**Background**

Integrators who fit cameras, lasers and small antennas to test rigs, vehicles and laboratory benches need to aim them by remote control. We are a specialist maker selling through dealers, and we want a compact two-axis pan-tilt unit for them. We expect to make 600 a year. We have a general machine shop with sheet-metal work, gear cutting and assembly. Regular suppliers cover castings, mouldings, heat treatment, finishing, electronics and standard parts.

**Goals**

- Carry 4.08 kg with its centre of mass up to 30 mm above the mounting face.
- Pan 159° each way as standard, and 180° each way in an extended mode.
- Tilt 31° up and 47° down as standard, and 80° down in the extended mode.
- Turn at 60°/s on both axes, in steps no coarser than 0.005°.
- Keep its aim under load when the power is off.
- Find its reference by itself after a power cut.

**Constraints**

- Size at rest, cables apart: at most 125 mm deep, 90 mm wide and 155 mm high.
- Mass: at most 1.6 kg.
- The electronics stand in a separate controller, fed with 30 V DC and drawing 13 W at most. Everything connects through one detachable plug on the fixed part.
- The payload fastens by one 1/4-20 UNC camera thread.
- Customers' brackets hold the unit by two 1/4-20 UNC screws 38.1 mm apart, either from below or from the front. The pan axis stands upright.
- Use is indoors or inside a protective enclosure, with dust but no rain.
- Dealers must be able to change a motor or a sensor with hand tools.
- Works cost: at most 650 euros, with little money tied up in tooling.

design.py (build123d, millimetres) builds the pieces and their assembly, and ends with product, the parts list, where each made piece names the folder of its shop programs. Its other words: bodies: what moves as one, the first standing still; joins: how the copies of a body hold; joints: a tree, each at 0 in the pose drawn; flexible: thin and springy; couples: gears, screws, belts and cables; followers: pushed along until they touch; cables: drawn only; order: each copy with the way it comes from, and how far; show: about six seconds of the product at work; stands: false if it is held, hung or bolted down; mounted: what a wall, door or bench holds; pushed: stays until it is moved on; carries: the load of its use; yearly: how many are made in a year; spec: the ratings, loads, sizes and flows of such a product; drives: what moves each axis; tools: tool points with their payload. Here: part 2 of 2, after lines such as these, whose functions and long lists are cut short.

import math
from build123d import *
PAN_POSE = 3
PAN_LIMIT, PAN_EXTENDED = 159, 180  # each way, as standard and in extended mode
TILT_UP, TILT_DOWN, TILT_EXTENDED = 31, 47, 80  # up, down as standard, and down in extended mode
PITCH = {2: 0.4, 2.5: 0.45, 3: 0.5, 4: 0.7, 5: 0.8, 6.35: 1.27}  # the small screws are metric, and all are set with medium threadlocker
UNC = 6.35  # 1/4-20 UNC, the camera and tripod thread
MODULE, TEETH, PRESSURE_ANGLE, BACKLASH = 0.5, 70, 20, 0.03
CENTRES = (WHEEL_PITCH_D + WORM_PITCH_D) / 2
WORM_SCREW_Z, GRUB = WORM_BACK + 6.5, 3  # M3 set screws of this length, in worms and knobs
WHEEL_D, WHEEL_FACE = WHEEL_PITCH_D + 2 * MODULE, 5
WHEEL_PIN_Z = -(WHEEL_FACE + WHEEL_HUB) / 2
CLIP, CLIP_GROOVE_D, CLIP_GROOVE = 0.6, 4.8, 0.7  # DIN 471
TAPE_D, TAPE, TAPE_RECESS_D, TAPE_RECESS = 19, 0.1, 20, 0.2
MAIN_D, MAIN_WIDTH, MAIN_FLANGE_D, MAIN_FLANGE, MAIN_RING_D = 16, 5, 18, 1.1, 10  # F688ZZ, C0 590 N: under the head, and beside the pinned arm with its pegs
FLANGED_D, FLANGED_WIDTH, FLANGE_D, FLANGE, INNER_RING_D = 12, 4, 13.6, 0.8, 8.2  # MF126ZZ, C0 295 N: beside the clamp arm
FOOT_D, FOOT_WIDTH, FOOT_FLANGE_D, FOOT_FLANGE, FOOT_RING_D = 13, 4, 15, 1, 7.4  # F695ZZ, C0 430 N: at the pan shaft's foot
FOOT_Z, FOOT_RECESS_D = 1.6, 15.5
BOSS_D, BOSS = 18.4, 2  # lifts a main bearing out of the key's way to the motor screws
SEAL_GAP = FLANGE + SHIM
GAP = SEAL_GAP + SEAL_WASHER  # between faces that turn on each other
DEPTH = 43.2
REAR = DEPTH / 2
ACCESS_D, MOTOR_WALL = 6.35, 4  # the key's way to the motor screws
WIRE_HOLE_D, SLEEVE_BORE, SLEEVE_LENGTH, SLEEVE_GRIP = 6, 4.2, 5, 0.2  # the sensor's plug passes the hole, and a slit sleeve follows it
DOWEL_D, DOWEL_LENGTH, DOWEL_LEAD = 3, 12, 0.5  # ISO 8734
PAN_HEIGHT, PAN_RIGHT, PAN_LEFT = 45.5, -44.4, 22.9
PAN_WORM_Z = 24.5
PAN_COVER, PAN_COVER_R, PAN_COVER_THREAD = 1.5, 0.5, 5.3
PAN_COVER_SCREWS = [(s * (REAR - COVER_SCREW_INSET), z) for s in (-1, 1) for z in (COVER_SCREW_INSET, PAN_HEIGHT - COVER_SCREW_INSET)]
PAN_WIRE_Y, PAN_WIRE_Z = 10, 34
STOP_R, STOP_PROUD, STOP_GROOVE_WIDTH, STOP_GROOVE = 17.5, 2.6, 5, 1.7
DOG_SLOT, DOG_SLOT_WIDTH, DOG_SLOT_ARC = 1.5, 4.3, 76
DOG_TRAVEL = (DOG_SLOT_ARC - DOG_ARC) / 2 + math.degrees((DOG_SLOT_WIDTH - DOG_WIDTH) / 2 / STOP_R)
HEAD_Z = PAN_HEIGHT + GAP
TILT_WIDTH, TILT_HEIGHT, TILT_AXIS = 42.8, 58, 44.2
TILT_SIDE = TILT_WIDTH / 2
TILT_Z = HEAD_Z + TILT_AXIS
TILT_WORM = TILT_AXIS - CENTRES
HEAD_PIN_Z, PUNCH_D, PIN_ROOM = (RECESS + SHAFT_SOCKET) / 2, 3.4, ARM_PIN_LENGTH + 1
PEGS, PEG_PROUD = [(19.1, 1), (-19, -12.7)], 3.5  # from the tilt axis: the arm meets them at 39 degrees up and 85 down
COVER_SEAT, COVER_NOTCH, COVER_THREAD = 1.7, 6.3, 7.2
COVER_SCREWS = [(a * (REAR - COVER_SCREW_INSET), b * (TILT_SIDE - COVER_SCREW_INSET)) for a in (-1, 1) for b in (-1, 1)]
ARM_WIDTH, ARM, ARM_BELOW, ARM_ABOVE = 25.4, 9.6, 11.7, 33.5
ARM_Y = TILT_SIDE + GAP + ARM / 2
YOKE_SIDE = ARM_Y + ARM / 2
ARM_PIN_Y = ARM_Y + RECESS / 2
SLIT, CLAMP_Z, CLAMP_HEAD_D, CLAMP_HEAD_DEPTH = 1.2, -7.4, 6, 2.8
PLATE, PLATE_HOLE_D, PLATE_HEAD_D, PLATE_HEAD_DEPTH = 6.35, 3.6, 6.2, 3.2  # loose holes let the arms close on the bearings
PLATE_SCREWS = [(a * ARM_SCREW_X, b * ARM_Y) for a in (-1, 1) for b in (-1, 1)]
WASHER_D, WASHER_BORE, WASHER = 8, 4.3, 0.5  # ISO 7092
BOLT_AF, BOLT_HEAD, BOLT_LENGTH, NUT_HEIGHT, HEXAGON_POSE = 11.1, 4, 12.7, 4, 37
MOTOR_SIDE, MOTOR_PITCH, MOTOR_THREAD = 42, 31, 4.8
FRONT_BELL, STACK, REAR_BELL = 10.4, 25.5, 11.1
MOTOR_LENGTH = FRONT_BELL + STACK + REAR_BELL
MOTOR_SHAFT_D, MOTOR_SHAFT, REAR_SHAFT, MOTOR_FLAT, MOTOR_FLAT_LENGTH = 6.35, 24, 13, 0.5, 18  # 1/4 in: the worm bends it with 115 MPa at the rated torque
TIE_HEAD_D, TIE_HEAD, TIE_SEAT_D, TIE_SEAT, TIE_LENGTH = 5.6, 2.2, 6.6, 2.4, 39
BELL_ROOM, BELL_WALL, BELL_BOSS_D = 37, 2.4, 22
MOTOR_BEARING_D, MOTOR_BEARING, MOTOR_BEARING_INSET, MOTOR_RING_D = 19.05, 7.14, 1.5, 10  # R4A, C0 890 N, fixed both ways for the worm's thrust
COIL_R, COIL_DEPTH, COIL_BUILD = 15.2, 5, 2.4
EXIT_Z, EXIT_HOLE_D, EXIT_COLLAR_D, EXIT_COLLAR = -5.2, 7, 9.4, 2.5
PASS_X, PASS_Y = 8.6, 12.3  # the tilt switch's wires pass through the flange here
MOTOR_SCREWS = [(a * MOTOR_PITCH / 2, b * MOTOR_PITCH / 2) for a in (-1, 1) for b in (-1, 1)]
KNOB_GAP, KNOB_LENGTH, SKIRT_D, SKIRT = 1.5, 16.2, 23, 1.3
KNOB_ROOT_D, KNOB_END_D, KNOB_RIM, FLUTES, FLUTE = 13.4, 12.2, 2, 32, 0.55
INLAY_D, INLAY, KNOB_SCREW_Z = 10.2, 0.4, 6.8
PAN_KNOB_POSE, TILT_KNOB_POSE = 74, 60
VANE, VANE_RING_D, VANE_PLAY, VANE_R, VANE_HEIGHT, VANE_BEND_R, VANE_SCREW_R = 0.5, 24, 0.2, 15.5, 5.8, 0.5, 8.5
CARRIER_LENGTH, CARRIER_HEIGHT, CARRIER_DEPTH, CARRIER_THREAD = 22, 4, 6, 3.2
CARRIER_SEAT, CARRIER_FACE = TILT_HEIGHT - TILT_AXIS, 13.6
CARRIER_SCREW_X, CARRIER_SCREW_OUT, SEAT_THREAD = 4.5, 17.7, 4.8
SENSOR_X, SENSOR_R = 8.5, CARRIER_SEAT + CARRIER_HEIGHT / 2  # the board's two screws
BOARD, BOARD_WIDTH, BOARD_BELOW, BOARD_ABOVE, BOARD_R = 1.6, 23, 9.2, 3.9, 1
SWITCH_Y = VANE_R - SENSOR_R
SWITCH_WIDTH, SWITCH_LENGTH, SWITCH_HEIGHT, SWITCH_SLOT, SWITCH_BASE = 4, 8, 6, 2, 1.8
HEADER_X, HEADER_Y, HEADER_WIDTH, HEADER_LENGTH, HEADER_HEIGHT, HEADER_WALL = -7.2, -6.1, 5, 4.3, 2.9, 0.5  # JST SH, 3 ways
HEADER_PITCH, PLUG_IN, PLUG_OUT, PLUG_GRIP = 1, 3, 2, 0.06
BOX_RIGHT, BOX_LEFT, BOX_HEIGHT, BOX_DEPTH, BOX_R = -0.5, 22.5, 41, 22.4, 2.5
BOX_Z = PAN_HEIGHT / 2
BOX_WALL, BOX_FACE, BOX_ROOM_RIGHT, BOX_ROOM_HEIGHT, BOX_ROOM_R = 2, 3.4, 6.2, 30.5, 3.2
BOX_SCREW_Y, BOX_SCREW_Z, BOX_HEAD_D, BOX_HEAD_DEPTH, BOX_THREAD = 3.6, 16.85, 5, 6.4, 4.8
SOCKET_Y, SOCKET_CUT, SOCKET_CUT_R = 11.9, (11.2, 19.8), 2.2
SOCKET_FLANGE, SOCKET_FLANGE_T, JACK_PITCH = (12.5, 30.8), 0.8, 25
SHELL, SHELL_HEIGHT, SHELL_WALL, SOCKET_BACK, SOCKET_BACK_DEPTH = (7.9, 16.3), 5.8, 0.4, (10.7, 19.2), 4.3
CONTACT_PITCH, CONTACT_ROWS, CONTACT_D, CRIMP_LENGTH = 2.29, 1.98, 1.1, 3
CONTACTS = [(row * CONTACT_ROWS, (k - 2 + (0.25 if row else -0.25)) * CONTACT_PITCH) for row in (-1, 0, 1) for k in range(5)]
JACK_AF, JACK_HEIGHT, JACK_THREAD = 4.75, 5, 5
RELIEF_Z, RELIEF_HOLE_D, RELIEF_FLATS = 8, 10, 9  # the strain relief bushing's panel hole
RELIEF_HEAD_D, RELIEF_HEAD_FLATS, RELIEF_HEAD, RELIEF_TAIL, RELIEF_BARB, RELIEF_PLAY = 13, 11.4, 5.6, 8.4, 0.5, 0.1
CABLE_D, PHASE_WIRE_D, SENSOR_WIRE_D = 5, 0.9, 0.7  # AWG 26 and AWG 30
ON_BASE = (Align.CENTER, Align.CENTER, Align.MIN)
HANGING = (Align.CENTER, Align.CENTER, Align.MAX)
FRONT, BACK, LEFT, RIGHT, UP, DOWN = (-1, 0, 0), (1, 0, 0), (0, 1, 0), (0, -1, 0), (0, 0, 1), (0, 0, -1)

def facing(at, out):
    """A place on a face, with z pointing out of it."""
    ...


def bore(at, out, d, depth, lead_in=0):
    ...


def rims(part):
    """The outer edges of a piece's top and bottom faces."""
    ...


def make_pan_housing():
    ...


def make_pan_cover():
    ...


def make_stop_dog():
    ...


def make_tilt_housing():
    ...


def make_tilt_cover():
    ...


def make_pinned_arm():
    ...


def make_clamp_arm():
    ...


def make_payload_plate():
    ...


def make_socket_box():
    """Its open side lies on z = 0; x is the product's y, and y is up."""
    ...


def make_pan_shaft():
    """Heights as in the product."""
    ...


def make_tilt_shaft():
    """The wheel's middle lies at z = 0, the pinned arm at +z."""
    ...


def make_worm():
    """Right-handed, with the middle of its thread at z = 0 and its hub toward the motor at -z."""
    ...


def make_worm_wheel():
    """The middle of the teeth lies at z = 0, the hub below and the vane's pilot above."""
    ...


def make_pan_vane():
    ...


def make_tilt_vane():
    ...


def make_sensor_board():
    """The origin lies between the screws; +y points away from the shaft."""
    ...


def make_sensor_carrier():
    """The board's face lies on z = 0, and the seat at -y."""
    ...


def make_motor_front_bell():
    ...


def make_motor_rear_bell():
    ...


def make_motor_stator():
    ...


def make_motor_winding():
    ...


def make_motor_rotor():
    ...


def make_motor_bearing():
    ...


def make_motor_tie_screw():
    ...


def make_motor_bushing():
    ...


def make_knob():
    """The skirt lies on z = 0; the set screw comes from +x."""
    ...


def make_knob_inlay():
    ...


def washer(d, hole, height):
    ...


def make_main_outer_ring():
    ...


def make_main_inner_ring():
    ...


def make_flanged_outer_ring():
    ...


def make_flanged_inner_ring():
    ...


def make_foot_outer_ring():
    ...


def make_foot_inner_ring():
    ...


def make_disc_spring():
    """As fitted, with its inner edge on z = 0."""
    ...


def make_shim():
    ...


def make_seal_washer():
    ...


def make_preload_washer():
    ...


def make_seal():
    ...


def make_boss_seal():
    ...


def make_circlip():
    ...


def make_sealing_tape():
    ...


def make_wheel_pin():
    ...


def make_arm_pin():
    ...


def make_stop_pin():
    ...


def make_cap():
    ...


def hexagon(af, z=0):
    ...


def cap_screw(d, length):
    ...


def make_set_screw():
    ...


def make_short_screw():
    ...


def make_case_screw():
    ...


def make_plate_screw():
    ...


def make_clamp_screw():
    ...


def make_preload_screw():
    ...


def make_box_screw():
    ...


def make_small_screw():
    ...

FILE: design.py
def make_carrier_screw():
    return cap_screw(2, 8)


def hexagon_head(af, height):
    with BuildPart() as head:
        Cylinder(0.58 * af, height, align=ON_BASE)
        chamfer(rims(head), 0.055 * af)
        extrude(hexagon(af), height, mode=Mode.INTERSECT)
    return head.part


def make_payload_bolt():
    with BuildPart() as bolt:
        Cylinder(UNC / 2, BOLT_LENGTH, align=HANGING)
        chamfer(bolt.edges().group_by(Axis.Z)[0], PITCH[UNC] / 2)
        add(hexagon_head(BOLT_AF, BOLT_HEAD))
    return bolt.part


def make_payload_nut():
    with BuildPart() as nut:
        add(hexagon_head(BOLT_AF, NUT_HEIGHT))
        Hole(UNC / 2)
    return nut.part


def make_jack_screw():
    with BuildPart() as screw:
        extrude(hexagon(JACK_AF), JACK_HEIGHT)
        Cylinder(3 / 2, JACK_THREAD, align=HANGING)
        bore((0, 0, JACK_HEIGHT), UP, 2.85, JACK_HEIGHT - 1)  # 4-40 UNC, for the plug's thumb screws
    return screw.part


def d_outline(inset):
    """The D of the socket's mouth, its long side at +x."""
    with BuildSketch() as outline:
        Trapezoid(SHELL[1] + 0.7 - 2 * inset, SHELL[0] - 2 * inset, 80, rotation=90)
        fillet(outline.vertices(), 2.5 - inset)
    return outline.sketch


def make_socket_shell():
    """The flange lies on z = 0."""
    with BuildPart() as shell:
        with BuildSketch():
            RectangleRounded(*SOCKET_FLANGE, 1)
            with GridLocations(0, JACK_PITCH, 1, 2):
                Circle(3.1 / 2, mode=Mode.SUBTRACT)
        extrude(amount=SOCKET_FLANGE_T)
        with BuildSketch():
            RectangleRounded(*SOCKET_BACK, 2.5)
        extrude(amount=-SOCKET_BACK_DEPTH)
        extrude(d_outline(0), SOCKET_FLANGE_T + SHELL_HEIGHT, dir=UP)
        extrude(d_outline(SHELL_WALL), SOCKET_FLANGE_T + SHELL_HEIGHT, dir=UP, both=True, mode=Mode.SUBTRACT)
    return shell.part


def make_socket_insert():
    with BuildPart() as insert:
        extrude(Pos(0, 0, -SOCKET_BACK_DEPTH) * d_outline(SHELL_WALL), SOCKET_BACK_DEPTH + SOCKET_FLANGE_T + SHELL_HEIGHT, dir=UP)
        with Locations(CONTACTS):
            Hole(CONTACT_D / 2)
    return insert.part


def make_socket_contacts():
    with BuildPart() as contacts:
        with Locations([(x, y, -SOCKET_BACK_DEPTH - CRIMP_LENGTH) for x, y in CONTACTS]):
            Cylinder(CONTACT_D / 2, CRIMP_LENGTH + SOCKET_BACK_DEPTH + SHELL_HEIGHT - 1, align=ON_BASE)
    return contacts.part


def make_strain_relief():
    """The wall's outer face lies on z = 0; the flats face along y."""
    neck = BOX_WALL + RELIEF_PLAY
    with BuildPart() as bushing:
        Cylinder(RELIEF_HOLE_D / 2 - RELIEF_PLAY, neck, align=HANGING)
        with Locations((0, 0, -neck)):
            Cone(RELIEF_HOLE_D / 2 - 2 * RELIEF_BARB, RELIEF_HOLE_D / 2 + RELIEF_BARB, RELIEF_TAIL - neck, align=HANGING)
        Box(RELIEF_HEAD_D, RELIEF_FLATS - 2 * RELIEF_PLAY, RELIEF_TAIL, align=HANGING, mode=Mode.INTERSECT)
        with BuildSketch():
            Circle(RELIEF_HEAD_D / 2)
            Rectangle(RELIEF_HEAD_D, RELIEF_HEAD_FLATS, mode=Mode.INTERSECT)
        extrude(amount=RELIEF_HEAD)
        fillet(bushing.edges().group_by(Axis.Z)[-1], 0.8)
        Hole(CABLE_D / 2)
        Box(RELIEF_HEAD_D, 3 * RELIEF_PLAY, RELIEF_TAIL, align=HANGING, mode=Mode.SUBTRACT)  # between the hinged halves
    return bushing.part


def make_wire_sleeve():
    with BuildPart() as sleeve:
        add(washer(WIRE_HOLE_D + SLEEVE_GRIP, SLEEVE_BORE, SLEEVE_LENGTH))
        Box(WIRE_HOLE_D, SLEEVE_GRIP, SLEEVE_LENGTH, align=(Align.MIN, Align.CENTER, Align.MIN), mode=Mode.SUBTRACT)
    return sleeve.part


def make_optical_switch():
    with BuildPart() as switch:
        Box(SWITCH_WIDTH, SWITCH_LENGTH, SWITCH_HEIGHT, align=ON_BASE)
        with Locations((0, 0, SWITCH_BASE)):
            Box(SWITCH_WIDTH, SWITCH_SLOT, SWITCH_HEIGHT, align=ON_BASE, mode=Mode.SUBTRACT)
    return switch.part


def make_sensor_header():
    """Its mouth faces -y."""
    with BuildPart() as header:
        Box(HEADER_WIDTH, HEADER_LENGTH, HEADER_HEIGHT, align=ON_BASE)
        with Locations((0, -HEADER_LENGTH / 2, HEADER_HEIGHT / 2)):
            Box(HEADER_WIDTH - 2 * HEADER_WALL, 2 * PLUG_IN, HEADER_HEIGHT - 2 * HEADER_WALL, mode=Mode.SUBTRACT)
    return header.part


def make_sensor_plug():
    """The origin lies in the middle of the header's mouth."""
    with BuildPart() as plug:
        Box(HEADER_WIDTH - 2 * HEADER_WALL + PLUG_GRIP, PLUG_IN, HEADER_HEIGHT - 2 * HEADER_WALL, align=(Align.CENTER, Align.MIN, Align.CENTER))
        Box(HEADER_WIDTH, PLUG_OUT, HEADER_HEIGHT - HEADER_WALL, align=(Align.CENTER, Align.MAX, Align.CENTER))
    return plug.part


# Where the groups stand. In each pair the pan axis comes first.

HEAD = Rot(0, 0, PAN_POSE)
TILT_HOUSING = HEAD * Pos(0, 0, HEAD_Z)
YOKE = HEAD * Pos(0, 0, TILT_Z)
# z along the shaft toward the sensor, y toward the cover
GEARBOXES = (Pos(0, 0, PAN_WORM_Z), YOKE * Location(Plane((0, 0, 0), x_dir=FRONT, z_dir=LEFT)))
WHEELS = (HEAD * GEARBOXES[0], GEARBOXES[1])
BOARDS = [gearbox * Pos(0, SENSOR_R, CARRIER_FACE) * Rot(0, 180, 0) for gearbox in GEARBOXES]
PLUGS = [board * Pos(HEADER_X, HEADER_Y - HEADER_LENGTH / 2, BOARD + HEADER_HEIGHT / 2) for board in BOARDS]
MOTORS = (Location(Plane((REAR, -CENTRES, PAN_WORM_Z), x_dir=UP, z_dir=FRONT)), TILT_HOUSING * Location(Plane((REAR, 0, TILT_WORM), x_dir=UP, z_dir=FRONT)))
ROTORS = (MOTORS[0] * Rot(0, 0, 270 + TEETH * PAN_POSE), MOTORS[1] * Rot(0, 0, 180))  # each thread stands in a tooth gap
WORMS = [rotor * Pos(0, 0, REAR) for rotor in ROTORS]
MOTOR_BACKS = [motor * Pos(0, 0, -MOTOR_LENGTH) * Rot(180, 0, 0) for motor in MOTORS]
KNOBS = [back * Location((0, 0, KNOB_GAP), pose) for back, pose in zip(MOTOR_BACKS, (PAN_KNOB_POSE, TILT_KNOB_POSE))]
BOSS_FACES = (Pos(0, 0, PAN_HEIGHT), YOKE * facing((0, TILT_SIDE, 0), LEFT))
MAIN_BEARINGS = [face * Pos(0, 0, BOSS + MAIN_FLANGE - MAIN_WIDTH) for face in BOSS_FACES]
CLAMP_FACE = YOKE * facing((0, -TILT_SIDE, 0), RIGHT)
FOOT = facing((0, 0, FOOT_Z + FOOT_WIDTH), DOWN)
BOX = Location(Plane((REAR, 0, BOX_Z), x_dir=LEFT, z_dir=BACK))
SOCKET = BOX * Pos(SOCKET_Y, 0, BOX_DEPTH)
RELIEF = BOX * Location(Plane((BOX_LEFT, 0, RELIEF_Z), x_dir=LEFT, z_dir=BACK))

if __name__ == "__main__":
    worm, wheel, board, cap, stop_pin = make_worm(), make_worm_wheel(), make_sensor_board(), make_cap(), make_stop_pin()
    front_bell, rear_bell, stator, winding, rotor = make_motor_front_bell(), make_motor_rear_bell(), make_motor_stator(), make_motor_winding(), make_motor_rotor()
    motor_bearing, tie_screw, bushing, knob, inlay = make_motor_bearing(), make_motor_tie_screw(), make_motor_bushing(), make_knob(), make_knob_inlay()
    main_outer, main_inner, spring, boss_seal = make_main_outer_ring(), make_main_inner_ring(), make_disc_spring(), make_boss_seal()
    switch, header, plug, carrier = make_optical_switch(), make_sensor_header(), make_sensor_plug(), make_sensor_carrier()
    short_screw, case_screw, plate_screw, box_screw, jack_screw = make_short_screw(), make_case_screw(), make_plate_screw(), make_box_screw(), make_jack_screw()
    small_screw, carrier_screw, grub = make_small_screw(), make_carrier_screw(), make_set_screw()
    sleeve, wheel_pin, long_pin = make_wire_sleeve(), make_wheel_pin(), make_arm_pin()
    assembly = Compound(children=[
        Pos(0, 0, 0) * make_pan_housing(),  # Pan housing-1
        Pos(0, PAN_LEFT, PAN_HEIGHT / 2) * Rot(-90, 0, 0) * make_pan_cover(),  # Pan cover-1
        TILT_HOUSING * make_tilt_housing(),  # Tilt housing-1
        TILT_HOUSING * Pos(0, 0, TILT_HEIGHT) * make_tilt_cover(),  # Tilt cover-1
        YOKE * Pos(0, ARM_Y, 0) * Rot(90, 0, 0) * make_pinned_arm(),  # Pinned arm-1
        YOKE * Pos(0, -ARM_Y, 0) * Rot(90, 0, 0) * make_clamp_arm(),  # Clamp arm-1
        YOKE * Pos(0, 0, ARM_ABOVE) * make_payload_plate(),  # Payload plate-1
        BOX * make_socket_box(),  # Socket box-1
        HEAD * make_pan_shaft(),  # Pan shaft-1
        WHEELS[1] * make_tilt_shaft(),  # Tilt shaft-1
        *[place * worm for place in WORMS],  # Worm
        *[place * wheel for place in WHEELS],  # Worm wheel
        WHEELS[0] * Pos(0, 0, WHEEL_FACE / 2) * make_pan_vane(),  # Pan vane-1
        WHEELS[1] * Pos(0, 0, WHEEL_FACE / 2) * make_tilt_vane(),  # Tilt vane-1
        *[place * board for place in BOARDS],  # Sensor board
        *[place * carrier for place in BOARDS],  # Sensor carrier
        Pos(0, 0, PAN_HEIGHT - DOG_SLOT) * make_stop_dog(),  # Stop dog-1
        *[place * front_bell for place in MOTORS],  # Motor front bell
        *[place * rear_bell for place in MOTOR_BACKS],  # Motor rear bell
        *[place * Pos(0, 0, -FRONT_BELL) * stator for place in MOTORS],  # Motor stator
        *[place * Pos(0, 0, -FRONT_BELL) * winding for place in MOTORS],  # Motor winding
        *[place * rotor for place in ROTORS],  # Motor rotor
        *[end * Pos(0, 0, -MOTOR_BEARING_INSET - MOTOR_BEARING) * motor_bearing for ends in zip(MOTORS, MOTOR_BACKS) for end in ends],  # Motor bearing
        *[place * Pos(x, y, -TIE_SEAT) * tie_screw for place in MOTOR_BACKS for x, y in MOTOR_SCREWS],  # Motor tie screw
        *[place * facing((0, MOTOR_SIDE / 2, EXIT_Z), LEFT) * bushing for place in MOTORS],  # Motor bushing
        *[place * knob for place in KNOBS],  # Knob
        *[place * Pos(0, 0, KNOB_LENGTH) * inlay for place in KNOBS],  # Knob inlay
        *[place * facing((MOTOR_SHAFT_D / 2 + GRUB, 0, KNOB_SCREW_Z), BACK) * grub for place in KNOBS],  # Knob set screw
        *[place * facing((MOTOR_SHAFT_D / 2 - MOTOR_FLAT + GRUB, 0, WORM_SCREW_Z), BACK) * grub for place in WORMS],  # Worm set screw
        *[place * facing((0, MOTOR_SHAFT_D / 2 + GRUB, WORM_SCREW_Z), LEFT) * grub for place in WORMS],  # Worm side screw
        *[place * Pos(x, y, MOTOR_WALL) * case_screw for place in MOTORS for x, y in MOTOR_SCREWS],  # Motor screw
        *[place * Pos(x, y, DEPTH) * cap for place in MOTORS for x, y in MOTOR_SCREWS],  # Cap
        *[place * main_outer for place in MAIN_BEARINGS],  # Main outer ring
        *[place * main_inner for place in MAIN_BEARINGS],  # Main inner ring
        *[place * Pos(0, 0, MAIN_WIDTH) * spring for place in MAIN_BEARINGS],  # Disc spring
        *[place * Pos(0, 0, GAP / 2) * boss_seal for place in BOSS_FACES],  # Boss seal
        CLAMP_FACE * Pos(0, 0, FLANGE - FLANGED_WIDTH) * make_flanged_outer_ring(),  # Flanged outer ring-1
        CLAMP_FACE * Pos(0, 0, FLANGE - FLANGED_WIDTH) * make_flanged_inner_ring(),  # Flanged inner ring-1
        CLAMP_FACE * Pos(0, 0, FLANGE) * make_shim(),  # Shim-1
        CLAMP_FACE * Pos(0, 0, SEAL_GAP / 2) * make_seal(),  # Seal-1
        CLAMP_FACE * Pos(0, 0, SEAL_GAP) * make_seal_washer(),  # Seal washer-1
        FOOT * make_foot_outer_ring(),  # Foot outer ring-1
        FOOT * make_foot_inner_ring(),  # Foot inner ring-1
        Pos(0, 0, FOOT_Z - CLIP) * make_circlip(),  # Circlip-1
        Pos(0, 0, TAPE_RECESS) * make_sealing_tape(),  # Sealing tape-1
        *[place * facing((0, 0, WHEEL_PIN_Z), LEFT) * wheel_pin for place in WHEELS],  # Wheel pin
        YOKE * facing((0, ARM_PIN_Y, 0), FRONT) * long_pin,  # Arm pin-1
        TILT_HOUSING * facing((0, 0, HEAD_PIN_Z), LEFT) * long_pin,  # Head pin-1
        TILT_HOUSING * facing((-STOP_R, 0, STOP_GROOVE + DOWEL_LENGTH - STOP_PROUD), DOWN) * stop_pin,  # Stop pin-1
        *[YOKE * facing((x, TILT_SIDE + PEG_PROUD - DOWEL_LENGTH, z), LEFT) * stop_pin for x, z in PEGS],  # Stop pin
        *[place * Pos(side * VANE_SCREW_R, 0, WHEEL_FACE / 2 + VANE) * small_screw for place in WHEELS for side in (-1, 1)],  # Vane screw
        *[place * Pos(0, SWITCH_Y, BOARD) * switch for place in BOARDS],  # Optical switch
        *[place * Pos(HEADER_X, HEADER_Y, BOARD) * header for place in BOARDS],  # Sensor header
        *[place * plug for place in PLUGS],  # Sensor plug
        *[place * Pos(side * SENSOR_X, 0, BOARD) * small_screw for place in BOARDS for side in (-1, 1)],  # Board screw
        *[place * facing((side * CARRIER_SCREW_X, CARRIER_SEAT + CARRIER_HEIGHT, CARRIER_SCREW_OUT), LEFT) * carrier_screw for place in GEARBOXES for side in (-1, 1)],  # Carrier screw
        *[facing((x, PAN_LEFT + PAN_COVER, z), LEFT) * short_screw for x, z in PAN_COVER_SCREWS],  # Pan cover screw
        *[TILT_HOUSING * Pos(x, y, TILT_HEIGHT + COVER_SEAT) * case_screw for x, y in COVER_SCREWS],  # Tilt cover screw
        *[YOKE * Pos(x, y, ARM_ABOVE + PLATE - PLATE_HEAD_DEPTH) * plate_screw for x, y in PLATE_SCREWS],  # Plate screw
        YOKE * facing((CLAMP_HEAD_DEPTH - ARM_WIDTH / 2, -ARM_Y, CLAMP_Z), FRONT) * make_clamp_screw(),  # Clamp screw-1
        YOKE * facing((0, -YOKE_SIDE, 0), RIGHT) * make_preload_washer(),  # Preload washer-1
        YOKE * facing((0, -YOKE_SIDE - WASHER, 0), RIGHT) * make_preload_screw(),  # Preload screw-1
        YOKE * Location((0, 0, ARM_ABOVE), HEXAGON_POSE) * Rot(180, 0, 0) * make_payload_bolt(),  # Payload bolt-1
        YOKE * Location((0, 0, ARM_ABOVE + PLATE), HEXAGON_POSE) * make_payload_nut(),  # Payload nut-1
        *[BOX * Pos(BOX_SCREW_Y, side * BOX_SCREW_Z, BOX_DEPTH - BOX_HEAD_DEPTH) * box_screw for side in (-1, 1)],  # Box screw
        SOCKET * make_socket_shell(),  # Socket shell-1
        SOCKET * make_socket_insert(),  # Socket insert-1
        SOCKET * make_socket_contacts(),  # Socket contacts-1
        *[SOCKET * Pos(0, side * JACK_PITCH / 2, SOCKET_FLANGE_T) * jack_screw for side in (-1, 1)],  # Jack screw
        RELIEF * make_strain_relief(),  # Strain relief-1
        facing((REAR, PAN_WIRE_Y, PAN_WIRE_Z), FRONT) * sleeve,  # Wire sleeve-1
        TILT_HOUSING * facing((REAR, PASS_Y, TILT_WORM + PASS_X), FRONT) * sleeve,  # Wire sleeve-2
    ])


def copies(name, *numbers):
    return [f"{name}-{n}" for n in numbers]


def point(place, *at):
    return [round(v, 3) for v in (place * Pos(*at)).position]


def way(place, *along):
    return [round(b - a, 3) for a, b in zip(point(place, 0, 0, 0), point(place, *along))]


def on(body, place, at, along):
    """A point of a cable, given in a group's own coordinates."""
    return [body, point(place, *at), way(place, *along)]


def thread(d, start, end, male=False):
    return {"male": male, "d": d, "pitch": PITCH[d], "from": list(start), "to": list(end)}


def motor_case(n):
    return [*(f"Motor {part}-{n}" for part in ("front bell", "rear bell", "stator", "winding", "bushing")), *copies("Motor bearing", 2 * n - 1, 2 * n), *copies("Motor tie screw", *range(4 * n - 3, 4 * n + 1))]


def rotating(n):
    return [f"{part}-{n}" for part in ("Motor rotor", "Worm", "Worm set screw", "Worm side screw", "Knob", "Knob inlay", "Knob set screw")]


def sensor(n):
    return [*(f"{part}-{n}" for part in ("Sensor carrier", "Sensor board", "Optical switch", "Sensor header", "Sensor plug")), *copies("Board screw", 2 * n - 1, 2 * n)]


def put(names, place, along, travel):
    return {"put": [names] if isinstance(names, str) else names, "from": way(place, *along), "travel": travel}


def drive_steps(n):
    """The motor, with its worm and knob, goes into its slot from the rear."""
    motor = MOTORS[n - 1]
    return [
        {"group": f"drive {n}", "steps": [
            {"put": [*motor_case(n), f"Motor rotor-{n}"]},
            put(f"Worm-{n}", motor, UP, 25),
            put(f"Worm set screw-{n}", WORMS[n - 1], BACK, 10),
            put(f"Worm side screw-{n}", WORMS[n - 1], LEFT, 10),
            put([f"Knob-{n}", f"Knob inlay-{n}"], motor, DOWN, 20),
            put(f"Knob set screw-{n}", KNOBS[n - 1], BACK, 10)]},
        put(f"@drive {n}", motor, DOWN, 35),
    ]


def mesh_step(n):
    """With the gears greased, the motor is pushed along its slot into mesh with 10 N, drawn back 0.05 against a gauge, and screwed tight through the front wall."""
    return put(copies("Motor screw", *range(4 * n - 3, 4 * n + 1)), MOTORS[n - 1], UP, 50)


def gear_steps(n, vane_name):
    """The wheel goes in from the open side; the sensor follows, between the vane's flags."""
    gearbox, board = GEARBOXES[n - 1], BOARDS[n - 1]
    return [
        {"group": f"wheel {n}", "steps": [
            {"put": [f"Worm wheel-{n}"]},
            put(vane_name, gearbox, UP, 10),
            put(copies("Vane screw", 2 * n - 1, 2 * n), gearbox, UP, 10)]},
        put(f"@wheel {n}", gearbox, LEFT, 50),
        {"group": f"sensor {n}", "steps": [
            {"put": [f"Sensor board-{n}"]},
            put([f"Optical switch-{n}", f"Sensor header-{n}"], board, UP, 10),
            put(f"Sensor carrier-{n}", board, DOWN, 10),
            put(copies("Board screw", 2 * n - 1, 2 * n), board, UP, 10),
            put(f"Sensor plug-{n}", board, RIGHT, 15)]},
        put(f"@sensor {n}", gearbox, LEFT, 30),
        put(copies("Carrier screw", 2 * n - 1, 2 * n), gearbox, LEFT, 20),
    ]


WORLD = Pos(0, 0, 0)
ANODISED = {"material": "aluminium 6061-T6", "finish": "#1d1d22 anodised"}
# Ordered with fixed bearings for 330 N of thrust and 250 N across, a gripping lead bushing, and a wire hole through the flange.
# The tilt motor takes the loop as its lead; the two come off together, at the sensor's plug and the socket's contacts.
MOTOR = "NEMA 17 hybrid stepper motor, 42 x 47, double shaft 6.35, fixed R4A bearings, 1.8 deg, 0.36 N m, 1.25 A"
KNOB = "skirted control knob 12.7 x 16, 6.35 mm shaft, with inlay"
MAIN_BEARING = "flanged ball bearing F688ZZ, 8 x 16 x 5, play MC5"
FLANGED_BEARING = "flanged ball bearing MF126ZZ, 6 x 12 x 4, play MC5"
FOOT_BEARING = "flanged ball bearing F695ZZ, 5 x 13 x 4, play MC5"
LONG_PIN = {"bought": "slotted spring pin ISO 8752 2.5 x 16, heavy duty, 4.38 kN", "material": "spring steel", "finish": "oiled spring steel", "grams": 0.368, "flexible": True}
D_SUB = "D-sub socket DE-15, high density, removable crimp contacts, 3 A"
BLACK_STEEL = {"finish": "blackened steel"}

# The free loop, 300 long, from the tilt motor to the socket box: (what it moves with, point, direction). It hangs free between its ends
LOOP = [("head", (5, 62, 75), (-0.35, 0.85, 0.4)), ("head", (-5.5, 96, 93), (-0.1, 0.95, 0.25)), ("base", (-4.5, 125, 88), (0.15, 0.8, -0.6)),
        ("base", (1.5, 138, 62), (0.2, 0, -1)), ("base", (8.5, 125, 33), (0.2, -0.7, -0.7)), ("base", (12.5, 79, 16.5), (0.05, -1, -0.05))]
JACKET_END = BELL_ROOM / 2  # in the motor's front bell
PHASES = [(-1.5, -1.2, 146), (-0.5, -1.6, 135), (0.5, -1.6, 45), (1.5, -1.2, 34)]  # across and along the lead exit, and the angle at which each meets its coil
PHASE_COLOURS, SENSOR_COLOURS = ("red", "blue", "green", "black"), ("grey", "yellow", "orange")  # the switch's ground, signal and 5 V


def wire(colour, *points):
    return {"d": SENSOR_WIRE_D if colour in SENSOR_COLOURS else PHASE_WIRE_D, "finish": f"{colour} plastic", "through": list(points)}


def contact(row, number):
    """The crimped end of one of the socket's contacts."""
    return on("base", SOCKET, (*CONTACTS[5 * row + number], -SOCKET_BACK_DEPTH - CRIMP_LENGTH), UP)


def to_socket(row, number, side, lane):
    """A bight in the box's upper (1) or lower (-1) half, then the contact: the socket comes 15 out, to have its contacts clicked in or drawn."""
    across = BOX_ROOM_RIGHT + BOX_ROOM_R + lane * (PHASE_WIRE_D + 0.1)
    return [on("base", BOX, (across, side * 10, 4), (0, side, 0)), on("base", BOX, (across, side * 13.5, 7.5), UP),
            on("base", BOX, (across, side * 9.5, 11), (0, -side, 0.3)), contact(row, number)]


def phase_lead(body, motor, across, along, angle):
    """From a coil's end turn to the lead exit."""
    side, angle = math.copysign(1, across), math.radians(angle)
    return [on(body, motor, (COIL_R * math.cos(angle), COIL_R * math.sin(angle), COIL_BUILD - FRONT_BELL), (-side, 0.5, 0.4)),
            on(body, motor, (across, JACKET_END, EXIT_Z + along / 2), LEFT)]


def core(across, along):
    """Where a core leaves the loop's jacket in the socket box."""
    return on("base", BOX, (BOX_LEFT - RELIEF_TAIL, across, RELIEF_Z + along), FRONT)


def pan_sensor_wire(k):
    """With a bight under the roof, so that the board can be drawn out to its plug."""
    return [on("base", PLUGS[0], (k * HEADER_PITCH, -PLUG_OUT, 0), RIGHT), on("base", WORLD, (6.5 - k, -3, 35), RIGHT), on("base", WORLD, (10, -6.5 - k, 34.8), BACK),
            on("base", WORLD, (13.5 + k, -3, 34.8), LEFT), on("base", WORLD, (12 + k, 6, 34.5), LEFT),
            *[on("base", WORLD, (x, PAN_WIRE_Y - k, PAN_WIRE_Z), BACK) for x in (REAR - SLEEVE_LENGTH, REAR)], *to_socket(k + 1, 4, 1, 5 + k)[1:]]


def tilt_sensor_wire(k):
    """With a bight along the left wall, for the same reason."""
    return [on("head", MOTORS[1], (k, JACKET_END, EXIT_Z + 1), RIGHT), *[on("head", MOTORS[1], (PASS_X + k, PASS_Y, z), UP) for z in (-BELL_WALL, SLEEVE_LENGTH + 1)],
            on("head", TILT_HOUSING, (-2, 12.5, 17.5 + k), FRONT), on("head", TILT_HOUSING, (-9 + k, 12, 25), UP),
            on("head", PLUGS[1], (k * HEADER_PITCH, -PLUG_OUT, 0), LEFT)]


product = {
    "name": "Pan-tilt unit, 70:1",
    "yearly": 600,
    "pieces": {
        "Pan housing": {"folder": "pan_housing", **ANODISED},
        "Pan cover": {"folder": "pan_cover", **ANODISED, "material": "aluminium 5052-H32"},
        "Tilt housing": {"folder": "tilt_housing", **ANODISED},
        "Tilt cover": {"folder": "tilt_cover", **ANODISED},
        "Pinned arm": {"folder": "pinned_arm", **ANODISED},
        "Clamp arm": {"folder": "clamp_arm", **ANODISED},
        "Payload plate": {"folder": "payload_plate", **ANODISED},
        "Socket box": {"folder": "socket_box", **ANODISED},
        "Pan shaft": {"folder": "pan_shaft", "material": "stainless steel 420", "finish": "ground steel"},
        "Tilt shaft": {"folder": "tilt_shaft", "material": "stainless steel 420", "finish": "ground steel"},
        "Worm": {"folder": "worm", "material": "case-hardening steel 16MnCr5", "finish": "polished steel"},
        "Worm wheel": {"folder": "worm_wheel", "material": "phosphor bronze", "finish": "bronze"},
        "Pan vane": {"folder": "pan_vane", "material": "stainless steel 304", "finish": "stainless steel"},
        "Tilt vane": {"folder": "tilt_vane", "material": "stainless steel 304", "finish": "stainless steel"},
        "Sensor board": {"folder": "sensor_board", "material": "FR4", "finish": "green plastic"},
        "Sensor carrier": {"folder": "sensor_carrier", "material": "aluminium 6061-T6", "finish": "aluminium"},
        "Stop dog": {"folder": "stop_dog", "material": "stainless steel 304", "finish": "stainless steel"},
        "Motor front bell": {"bought": MOTOR, "material": "die-cast aluminium", "finish": "#566170 paint", "grams": 27,
                             "threads": [thread(3, (x, y, 0), (x, y, -MOTOR_THREAD)) for x, y in MOTOR_SCREWS]},
        "Motor rear bell": {"bought": MOTOR, "material": "die-cast aluminium", "finish": "#566170 paint", "grams": 26},
        "Motor stator": {"bought": MOTOR, "material": "laminated steel", "finish": "#45423f paint", "grams": 145},

        "Motor winding": {"bought": MOTOR, "material": "copper", "finish": "copper", "grams": 42},
        "Motor rotor": {"bought": MOTOR, "material": "steel", "finish": "ground steel", "grams": 86},
        "Motor bearing": {"bought": MOTOR, "material": "bearing steel", "finish": "steel", "grams": 6},
        "Motor tie screw": {"bought": MOTOR, "material": "steel", "finish": "zinc steel", "grams": 2.3},
        "Motor bushing": {"bought": MOTOR, "material": "rubber", "finish": "black rubber", "grams": 0.3},
        "Knob": {"bought": KNOB, "material": "bakelite", "finish": "#22242a plastic", "grams": 4,
                 "threads": [thread(3, (KNOB_ROOT_D / 2, 0, KNOB_SCREW_Z), (MOTOR_SHAFT_D / 2, 0, KNOB_SCREW_Z))]},
        "Knob inlay": {"bought": KNOB, "material": "aluminium", "finish": "aluminium", "grams": 0.1},
        "Knob set screw": {"bought": "ISO4026 M3x3", **BLACK_STEEL},
        "Worm set screw": {"bought": "ISO4026 M3x3", **BLACK_STEEL},
        "Worm side screw": {"bought": "ISO4026 M3x3", **BLACK_STEEL},
        "Motor screw": {"bought": "ISO4762 M3x8", **BLACK_STEEL},
        "Tilt cover screw": {"bought": "ISO4762 M3x8", **BLACK_STEEL},
        "Pan cover screw": {"bought": "ISO4762 M3x6", **BLACK_STEEL},
        "Plate screw": {"bought": "ISO4762 M3x10", **BLACK_STEEL},
        "Clamp screw": {"bought": "ISO4762 M3x22", **BLACK_STEEL},
        "Preload screw": {"bought": "ISO4762 M4x8", **BLACK_STEEL},
        "Box screw": {"bought": "ISO4762 M2.5x20", **BLACK_STEEL},
        "Vane screw": {"bought": "ISO4762 M2x4", **BLACK_STEEL},
        "Board screw": {"bought": "ISO4762 M2x4", **BLACK_STEEL},
        "Carrier screw": {"bought": "ISO4762 M2x8", **BLACK_STEEL},
        "Preload washer": {"bought": "small washer ISO 7092 M4, 4.3 x 8 x 0.5", "material": "steel", "finish": "zinc steel", "grams": 0.14},
        "Payload bolt": {"bought": "hexagon bolt 1/4-20 UNC x 1/2", "material": "steel", "finish": "zinc steel", "grams": 6,
                         "threads": [thread(UNC, (0, 0, 0), (0, 0, -BOLT_LENGTH), male=True)]},
        "Payload nut": {"bought": "hexagon jam nut 1/4-20 UNC", "material": "steel", "finish": "zinc steel", "grams": 2.3,
                        "threads": [thread(UNC, (0, 0, 0), (0, 0, NUT_HEIGHT))]},
        "Cap": {"bought": "ribbed push-in plug for a 6.35 mm bore, domed head 9.8", "material": "LDPE", "finish": "black plastic", "grams": 0.15},
        "Main outer ring": {"bought": MAIN_BEARING, "material": "bearing steel", "finish": "steel", "grams": 3.1},
        "Main inner ring": {"bought": MAIN_BEARING, "material": "bearing steel", "finish": "steel", "grams": 1.1},
        "Flanged outer ring": {"bought": FLANGED_BEARING, "material": "bearing steel", "finish": "steel", "grams": 1.3},
        "Flanged inner ring": {"bought": FLANGED_BEARING, "material": "bearing steel", "finish": "steel", "grams": 0.6},
        "Foot outer ring": {"bought": FOOT_BEARING, "material": "bearing steel", "finish": "steel", "grams": 2},
        "Foot inner ring": {"bought": FOOT_BEARING, "material": "bearing steel", "finish": "steel", "grams": 0.7},
        "Disc spring": {"bought": "disc spring DIN 2093 C, 16 x 8.2 x 0.4, 154 N", "material": "spring steel 51CrV4", "finish": "phosphated, dark grey", "grams": 0.47, "flexible": True},
        "Shim": {"bought": "inner race shim ring 6 x 8 x 0.4", "material": "steel", "finish": "steel", "grams": 0.07},
        "Seal washer": {"bought": "shim washer 6 x 18 x 0.1", "material": "stainless steel", "finish": "stainless steel", "grams": 0.18},
        "Seal": {"bought": "ORING 14x1.5", "material": "rubber NBR", "finish": "black rubber"},
        "Boss seal": {"bought": "ORING 19.1x1.6", "material": "rubber NBR", "finish": "black rubber"},
        "Circlip": {"bought": "shaft circlip DIN 471 5 x 0.6, groove 4.8 x 0.7", "material": "spring steel", "finish": "blackened spring steel", "grams": 0.09, "flexible": True},
        "Sealing tape": {"bought": "self-adhesive aluminium foil disc 19 x 0.1", "material": "aluminium", "finish": "aluminium", "grams": 0.07},
        "Wheel pin": {"bought": "slotted spring pin ISO 8752 2.5 x 12, heavy duty, 4.38 kN", "material": "spring steel", "finish": "oiled spring steel", "grams": 0.274, "flexible": True},
        "Arm pin": LONG_PIN,
        "Head pin": LONG_PIN,
        "Stop pin": {"bought": "hardened dowel pin 3 m6 x 12, steel, ISO 8734", "material": "hardened steel, 60 HRC", "finish": "ground steel", "grams": 0.67},
        "Optical switch": {"bought": "slotted optical switch, 2 mm slot, phototransistor, 5 V 20 mA", "material": "PC", "finish": "black plastic", "grams": 0.3},
        "Sensor header": {"bought": "keyed board header JST SH, 3 ways, side entry, 1 A", "material": "pa66", "finish": "white plastic", "grams": 0.06},
        "Sensor plug": {"bought": "keyed crimp plug JST SH, 3 ways, 1 A", "material": "PBT", "finish": "white plastic", "grams": 0.05},
        "Socket shell": {"bought": D_SUB, "material": "steel", "finish": "zinc steel", "grams": 3.5},
        "Socket insert": {"bought": D_SUB, "material": "PBT", "finish": "dark grey plastic", "grams": 1.4},
        "Socket contacts": {"bought": D_SUB, "material": "brass", "finish": "brass", "grams": 1},
        "Jack screw": {"bought": "D-sub jack screw, 4-40 UNC inside, M3 x 5 outside", "material": "steel", "finish": "zinc steel", "grams": 0.8,
                       "threads": [thread(3, (0, 0, 0), (0, 0, -JACK_THREAD), male=True)]},
        "Strain relief": {"bought": "strain relief bushing, hole 10 x 9, round cord 5", "material": "pa6", "finish": "black plastic", "grams": 0.95},
        "Wire sleeve": {"bought": "slit silicone cable sleeve 4.2 x 1 x 5", "material": "silicone", "finish": "black rubber", "grams": 0.1},
    },
    "bodies": {
        "base": ["Pan housing-1"],
        "head": ["Tilt housing-1", "Tilt cover-1", "Pan shaft-1", "Head pin-1", "Worm wheel-1", "Wheel pin-1", "Pan vane-1", "Circlip-1", "Foot inner ring-1",
                 "Main inner ring-1", "Disc spring-1", "Main outer ring-2", "Boss seal-2", "Flanged outer ring-1", "Seal-1", "Wire sleeve-2",
                 *copies("Vane screw", 1, 2), *copies("Stop pin", 1, 2, 3),
                 *motor_case(2), *sensor(2), *copies("Carrier screw", 3, 4), *copies("Motor screw", 5, 6, 7, 8), *copies("Cap", 5, 6, 7, 8), *copies("Tilt cover screw", 1, 2, 3, 4)],
        "yoke": ["Tilt shaft-1", "Pinned arm-1", "Clamp arm-1", "Payload plate-1", "Worm wheel-2", "Wheel pin-2", "Tilt vane-1", "Arm pin-1", "Clamp screw-1",
                 "Preload washer-1", "Preload screw-1", "Payload bolt-1", "Payload nut-1", "Main inner ring-2", "Disc spring-2", "Flanged inner ring-1", "Shim-1", "Seal washer-1",
                 *copies("Vane screw", 3, 4), *copies("Plate screw", 1, 2, 3, 4)],
        "pan rotor": rotating(1),
        "tilt rotor": rotating(2),
        "stop dog": ["Stop dog-1"],
    },
    "joins": [
        ["Foot outer ring-1", "Pan housing-1", "press"], ["Main outer ring-1", "Pan housing-1", "press"],
        ["Main outer ring-2", "Tilt housing-1", "press"], ["Flanged outer ring-1", "Tilt housing-1", "press"],
        ["Pan shaft-1", "Tilt housing-1", "press"], ["Tilt shaft-1", "Pinned arm-1", "press"],
        ["Head pin-1", "Tilt housing-1", "press"], ["Head pin-1", "Pan shaft-1", "press"],
        ["Wheel pin-1", "Worm wheel-1", "press"], ["Wheel pin-1", "Pan shaft-1", "press"],
        ["Wheel pin-2", "Worm wheel-2", "press"], ["Wheel pin-2", "Tilt shaft-1", "press"],
        ["Arm pin-1", "Pinned arm-1", "press"], ["Arm pin-1", "Tilt shaft-1", "press"],
        ["Clamp arm-1", "Tilt shaft-1", "clamp"],
        ["Circlip-1", "Pan shaft-1", "snap"], ["Strain relief-1", "Socket box-1", "snap"],
        ["Sealing tape-1", "Pan housing-1", "glue"],
        ["Wire sleeve-1", "Pan housing-1", "press"], ["Wire sleeve-2", "Tilt housing-1", "press"],
        *[[f"Stop pin-{n}", "Tilt housing-1", "press"] for n in (1, 2, 3)],
        *[[f"Cap-{n}", "Pan housing-1" if n < 5 else "Tilt housing-1", "press"] for n in range(1, 9)],
        *[[f"{part}-{n}", f"Sensor board-{n}", "solder"] for part in ("Optical switch", "Sensor header") for n in (1, 2)],
        *[[f"Sensor plug-{n}", f"Sensor header-{n}", "press"] for n in (1, 2)],  # a friction lock that parts by hand
    ],
    "joints": [
        {"name": "pan", "type": "hinge", "on": "base", "moves": "head", "at": [0, 0, PAN_HEIGHT], "axis": [0, 0, 1], "range": [-PAN_EXTENDED - PAN_POSE, PAN_EXTENDED - PAN_POSE]},
        {"name": "tilt", "type": "hinge", "on": "head", "moves": "yoke", "at": [0, 0, TILT_Z], "axis": way(HEAD, *LEFT), "range": [-TILT_EXTENDED, TILT_UP]},
        {"name": "pan rotor", "type": "hinge", "on": "base", "moves": "pan rotor", "at": point(MOTORS[0], 0, 0, 0), "axis": way(MOTORS[0], *UP)},
        {"name": "tilt rotor", "type": "hinge", "on": "head", "moves": "tilt rotor", "at": point(MOTORS[1], 0, 0, 0), "axis": way(MOTORS[1], *UP)},
        # It has no pivot, but slides in its curved slot, captive under the head
        {"name": "stop dog", "type": "hinge", "on": "base", "moves": "stop dog", "at": [0, 0, PAN_HEIGHT], "axis": [0, 0, 1], "range": [-DOG_TRAVEL, DOG_TRAVEL]},
    ],
    "followers": [{"joint": "stop dog", "between": ["Stop dog-1", "Stop pin-1"], "pushed": True}],
    "couples": [
        {"follows": "pan rotor", "drive": "pan", "ratio": TEETH, "between": ["Worm-1", "Worm wheel-1"]},
        {"follows": "tilt rotor", "drive": "tilt", "ratio": -TEETH, "between": ["Worm-2", "Worm wheel-2"]},
    ],
    # Lapped and greased, the mesh has a friction of 0.067 at speed and 0.12 from rest, which make it 40% and 27% efficient.
    # The motor gives 0.13 N m at 700 rpm and 0.31 N m from rest, through 70:1.
    "drives": [{"joint": joint, "by": [f"Motor stator-{n}", f"Motor rotor-{n}"], "rated": 3.6, "peak": 5.8, "speed": 60} for n, joint in ((1, "pan"), (2, "tilt"))],
    "tools": [{"on": "Payload plate-1", "at": point(YOKE, 0, 0, ARM_ABOVE + PLATE), "payload_kg": 4.08}],
    # The controller is a box of its own (12 to 30 V DC, 13 W) and reaches the head at the 15-way socket, 3 A a contact.
    # Motor rail: 30 V, chopped to 1.25 A a phase by the controller's two drivers; AWG 26 wire bears 2.2 A.
    #   Pan motor: four leads from its front bell straight to the socket. Tilt motor: four cores of the loop.
    # Sensor rail: 5 V from the controller, 17 mA for each optical switch; each collector, pulled up on its board, goes to a limit input.
    #   Pan switch: three wires through the rear wall. Tilt switch: three cores of the loop, which pass through the front bell.
    # The loop's screen takes the one contact that is left. There is no brake, encoder, fan or stop button: the worms hold, and the controller counts steps.
    "cables": [
        {"d": CABLE_D, "finish": "#2e3033 rubber", "through": [
            on("head", MOTORS[1], (0, JACKET_END, EXIT_Z), LEFT), on("head", MOTORS[1], (0, MOTOR_SIDE / 2 + EXIT_COLLAR + 1, EXIT_Z), LEFT),
            *[on(body, WORLD, at, along) for body, at, along in LOOP],
            on("base", RELIEF, (0, 0, RELIEF_HEAD + 1), DOWN), on("base", RELIEF, (0, 0, -RELIEF_TAIL), DOWN)]},
        *[wire(colour, *phase_lead("base", MOTORS[0], *lead), on("base", MOTORS[0], (lead[0], MOTOR_SIDE / 2 + EXIT_COLLAR, EXIT_Z + lead[1] / 2), LEFT), *to_socket(0, k, -1, 3 - k))
          for k, (colour, lead) in enumerate(zip(PHASE_COLOURS, PHASES))],
        *[wire(colour, *phase_lead("head", MOTORS[1], *lead)) for colour, lead in zip(PHASE_COLOURS, PHASES)],
        *[wire(colour, core(-1.6 + k % 2, k // 2 - 0.5), *to_socket(2, k, -1, 7 - k)) for k, colour in enumerate(PHASE_COLOURS)],
        *[wire(colour, core(1.6 - k % 2, k // 2 - 0.5), *to_socket(1, k, 1, k)) for k, colour in enumerate((*SENSOR_COLOURS, "white"))],
        *[wire(colour, *pan_sensor_wire(k)) for k, colour in enumerate(SENSOR_COLOURS, -1)],
        *[wire(colour, *tilt_sensor_wire(k)) for k, colour in enumerate(SENSOR_COLOURS, -1)],
    ],
    "order": [
        {"put": ["Pan housing-1"]},
        *drive_steps(1),
        put(["Foot outer ring-1", "Foot inner ring-1"], WORLD, DOWN, 12),
        put(["Main outer ring-1", "Main inner ring-1"], WORLD, UP, 10),
        *gear_steps(1, "Pan vane-1"),
        put("Wire sleeve-1", WORLD, BACK, 10),
        put(["Disc spring-1", "Boss seal-1", "Stop dog-1"], WORLD, UP, 15),
        # Each shaft is pressed in on the bench, in a jig that lines up its pin hole
        {"group": "tilt housing", "steps": [{"put": ["Tilt housing-1"]}, put("Stop pin-1", WORLD, DOWN, 15), put(copies("Stop pin", 2, 3), HEAD, LEFT, 15),
                                            put("Pan shaft-1", WORLD, DOWN, 15), put("Head pin-1", HEAD, LEFT, 35)]},
        put("@tilt housing", WORLD, UP, 55),
        put("Circlip-1", WORLD, DOWN, 5),  # while the head is pressed down on its spring, which then draws the shaft up against the clip
        # Each wheel is held against its shoulder and turned until the holes meet; a C-shaped press that hooks behind the hub sets the pin, and spares the bearings
        put("Wheel pin-1", HEAD, LEFT, 35),
        put("Sealing tape-1", WORLD, DOWN, 5),
        mesh_step(1),
        put("Pan cover-1", WORLD, LEFT, 10),
        put(copies("Pan cover screw", 1, 2, 3, 4), WORLD, LEFT, 12),
        {"group": "box", "steps": [{"put": ["Socket box-1"]}, put("Strain relief-1", WORLD, LEFT, 15)]},
        put("@box", WORLD, BACK, 50),
        put(copies("Box screw", 1, 2), WORLD, BACK, 50),
        put(["Socket shell-1", "Socket insert-1", "Socket contacts-1"], WORLD, BACK, 40),
        put(copies("Jack screw", 1, 2), WORLD, BACK, 35),
        put("Wire sleeve-2", HEAD, BACK, 10),
        *drive_steps(2),
        put(["Main outer ring-2", "Main inner ring-2"], HEAD, LEFT, 10),
        put(["Flanged outer ring-1", "Flanged inner ring-1"], HEAD, RIGHT, 10),
        *gear_steps(2, "Tilt vane-1"),
        put("Boss seal-2", HEAD, LEFT, 10),
        {"group": "tilt shaft", "steps": [{"put": ["Pinned arm-1"]}, put("Tilt shaft-1", HEAD, RIGHT, 15), put("Arm pin-1", HEAD, FRONT, 25), put("Disc spring-2", HEAD, RIGHT, 60)]},
        put("@tilt shaft", HEAD, LEFT, 65),
        put("Wheel pin-2", WORLD, UP, 30),
        put(["Shim-1", "Seal-1"], HEAD, RIGHT, 15),
        put("Seal washer-1", HEAD, RIGHT, 15),
        put("Clamp arm-1", HEAD, RIGHT, 15),
        put("Preload washer-1", HEAD, RIGHT, 5),
        put("Preload screw-1", HEAD, RIGHT, 12),  # home on the shaft's end with 2 N m, which sets the spring to its fitted height
        mesh_step(2),
        put("Tilt cover-1", WORLD, UP, 30),
        put(copies("Tilt cover screw", 1, 2, 3, 4), WORLD, UP, 30),
        {"group": "plate", "steps": [{"put": ["Payload plate-1"]}, put("Payload bolt-1", WORLD, DOWN, 15), put("Payload nut-1", WORLD, UP, 10)]},
        put("@plate", WORLD, UP, 15),
        put(copies("Plate screw", 1, 2, 3, 4), WORLD, UP, 15),
        put("Clamp screw-1", HEAD, FRONT, 35),  # only when the plate has set the arms parallel
        put(copies("Cap", 1, 2, 3, 4), WORLD, FRONT, 10),
        put(copies("Cap", 5, 6, 7, 8), HEAD, FRONT, 10),
    ],
    "show": [
        {"move": {"pan": 70, "tilt": -45}, "seconds": 1.4},
        {"move": {"pan": 70, "tilt": 28}, "seconds": 1.3},
        {"move": {"pan": -95, "tilt": 10}, "seconds": 2.8},
        {"move": {"pan": -60, "tilt": -60}, "seconds": 1.2},
        {"move": {"pan": 0, "tilt": 0}, "seconds": 1.1},
    ],
    "carries": [{"on": ["Payload plate-1"], "newtons": 40}],
    "stands": False,
    "mounted": ["Pan housing-1"],
    "spec": {"size": [108, 76, None], "grams": 1360, "volts": 30, "watts": 13, "mates": [["Pan housing-1", "1/4-20"], ["Payload bolt-1", "1/4-20"]]},
}
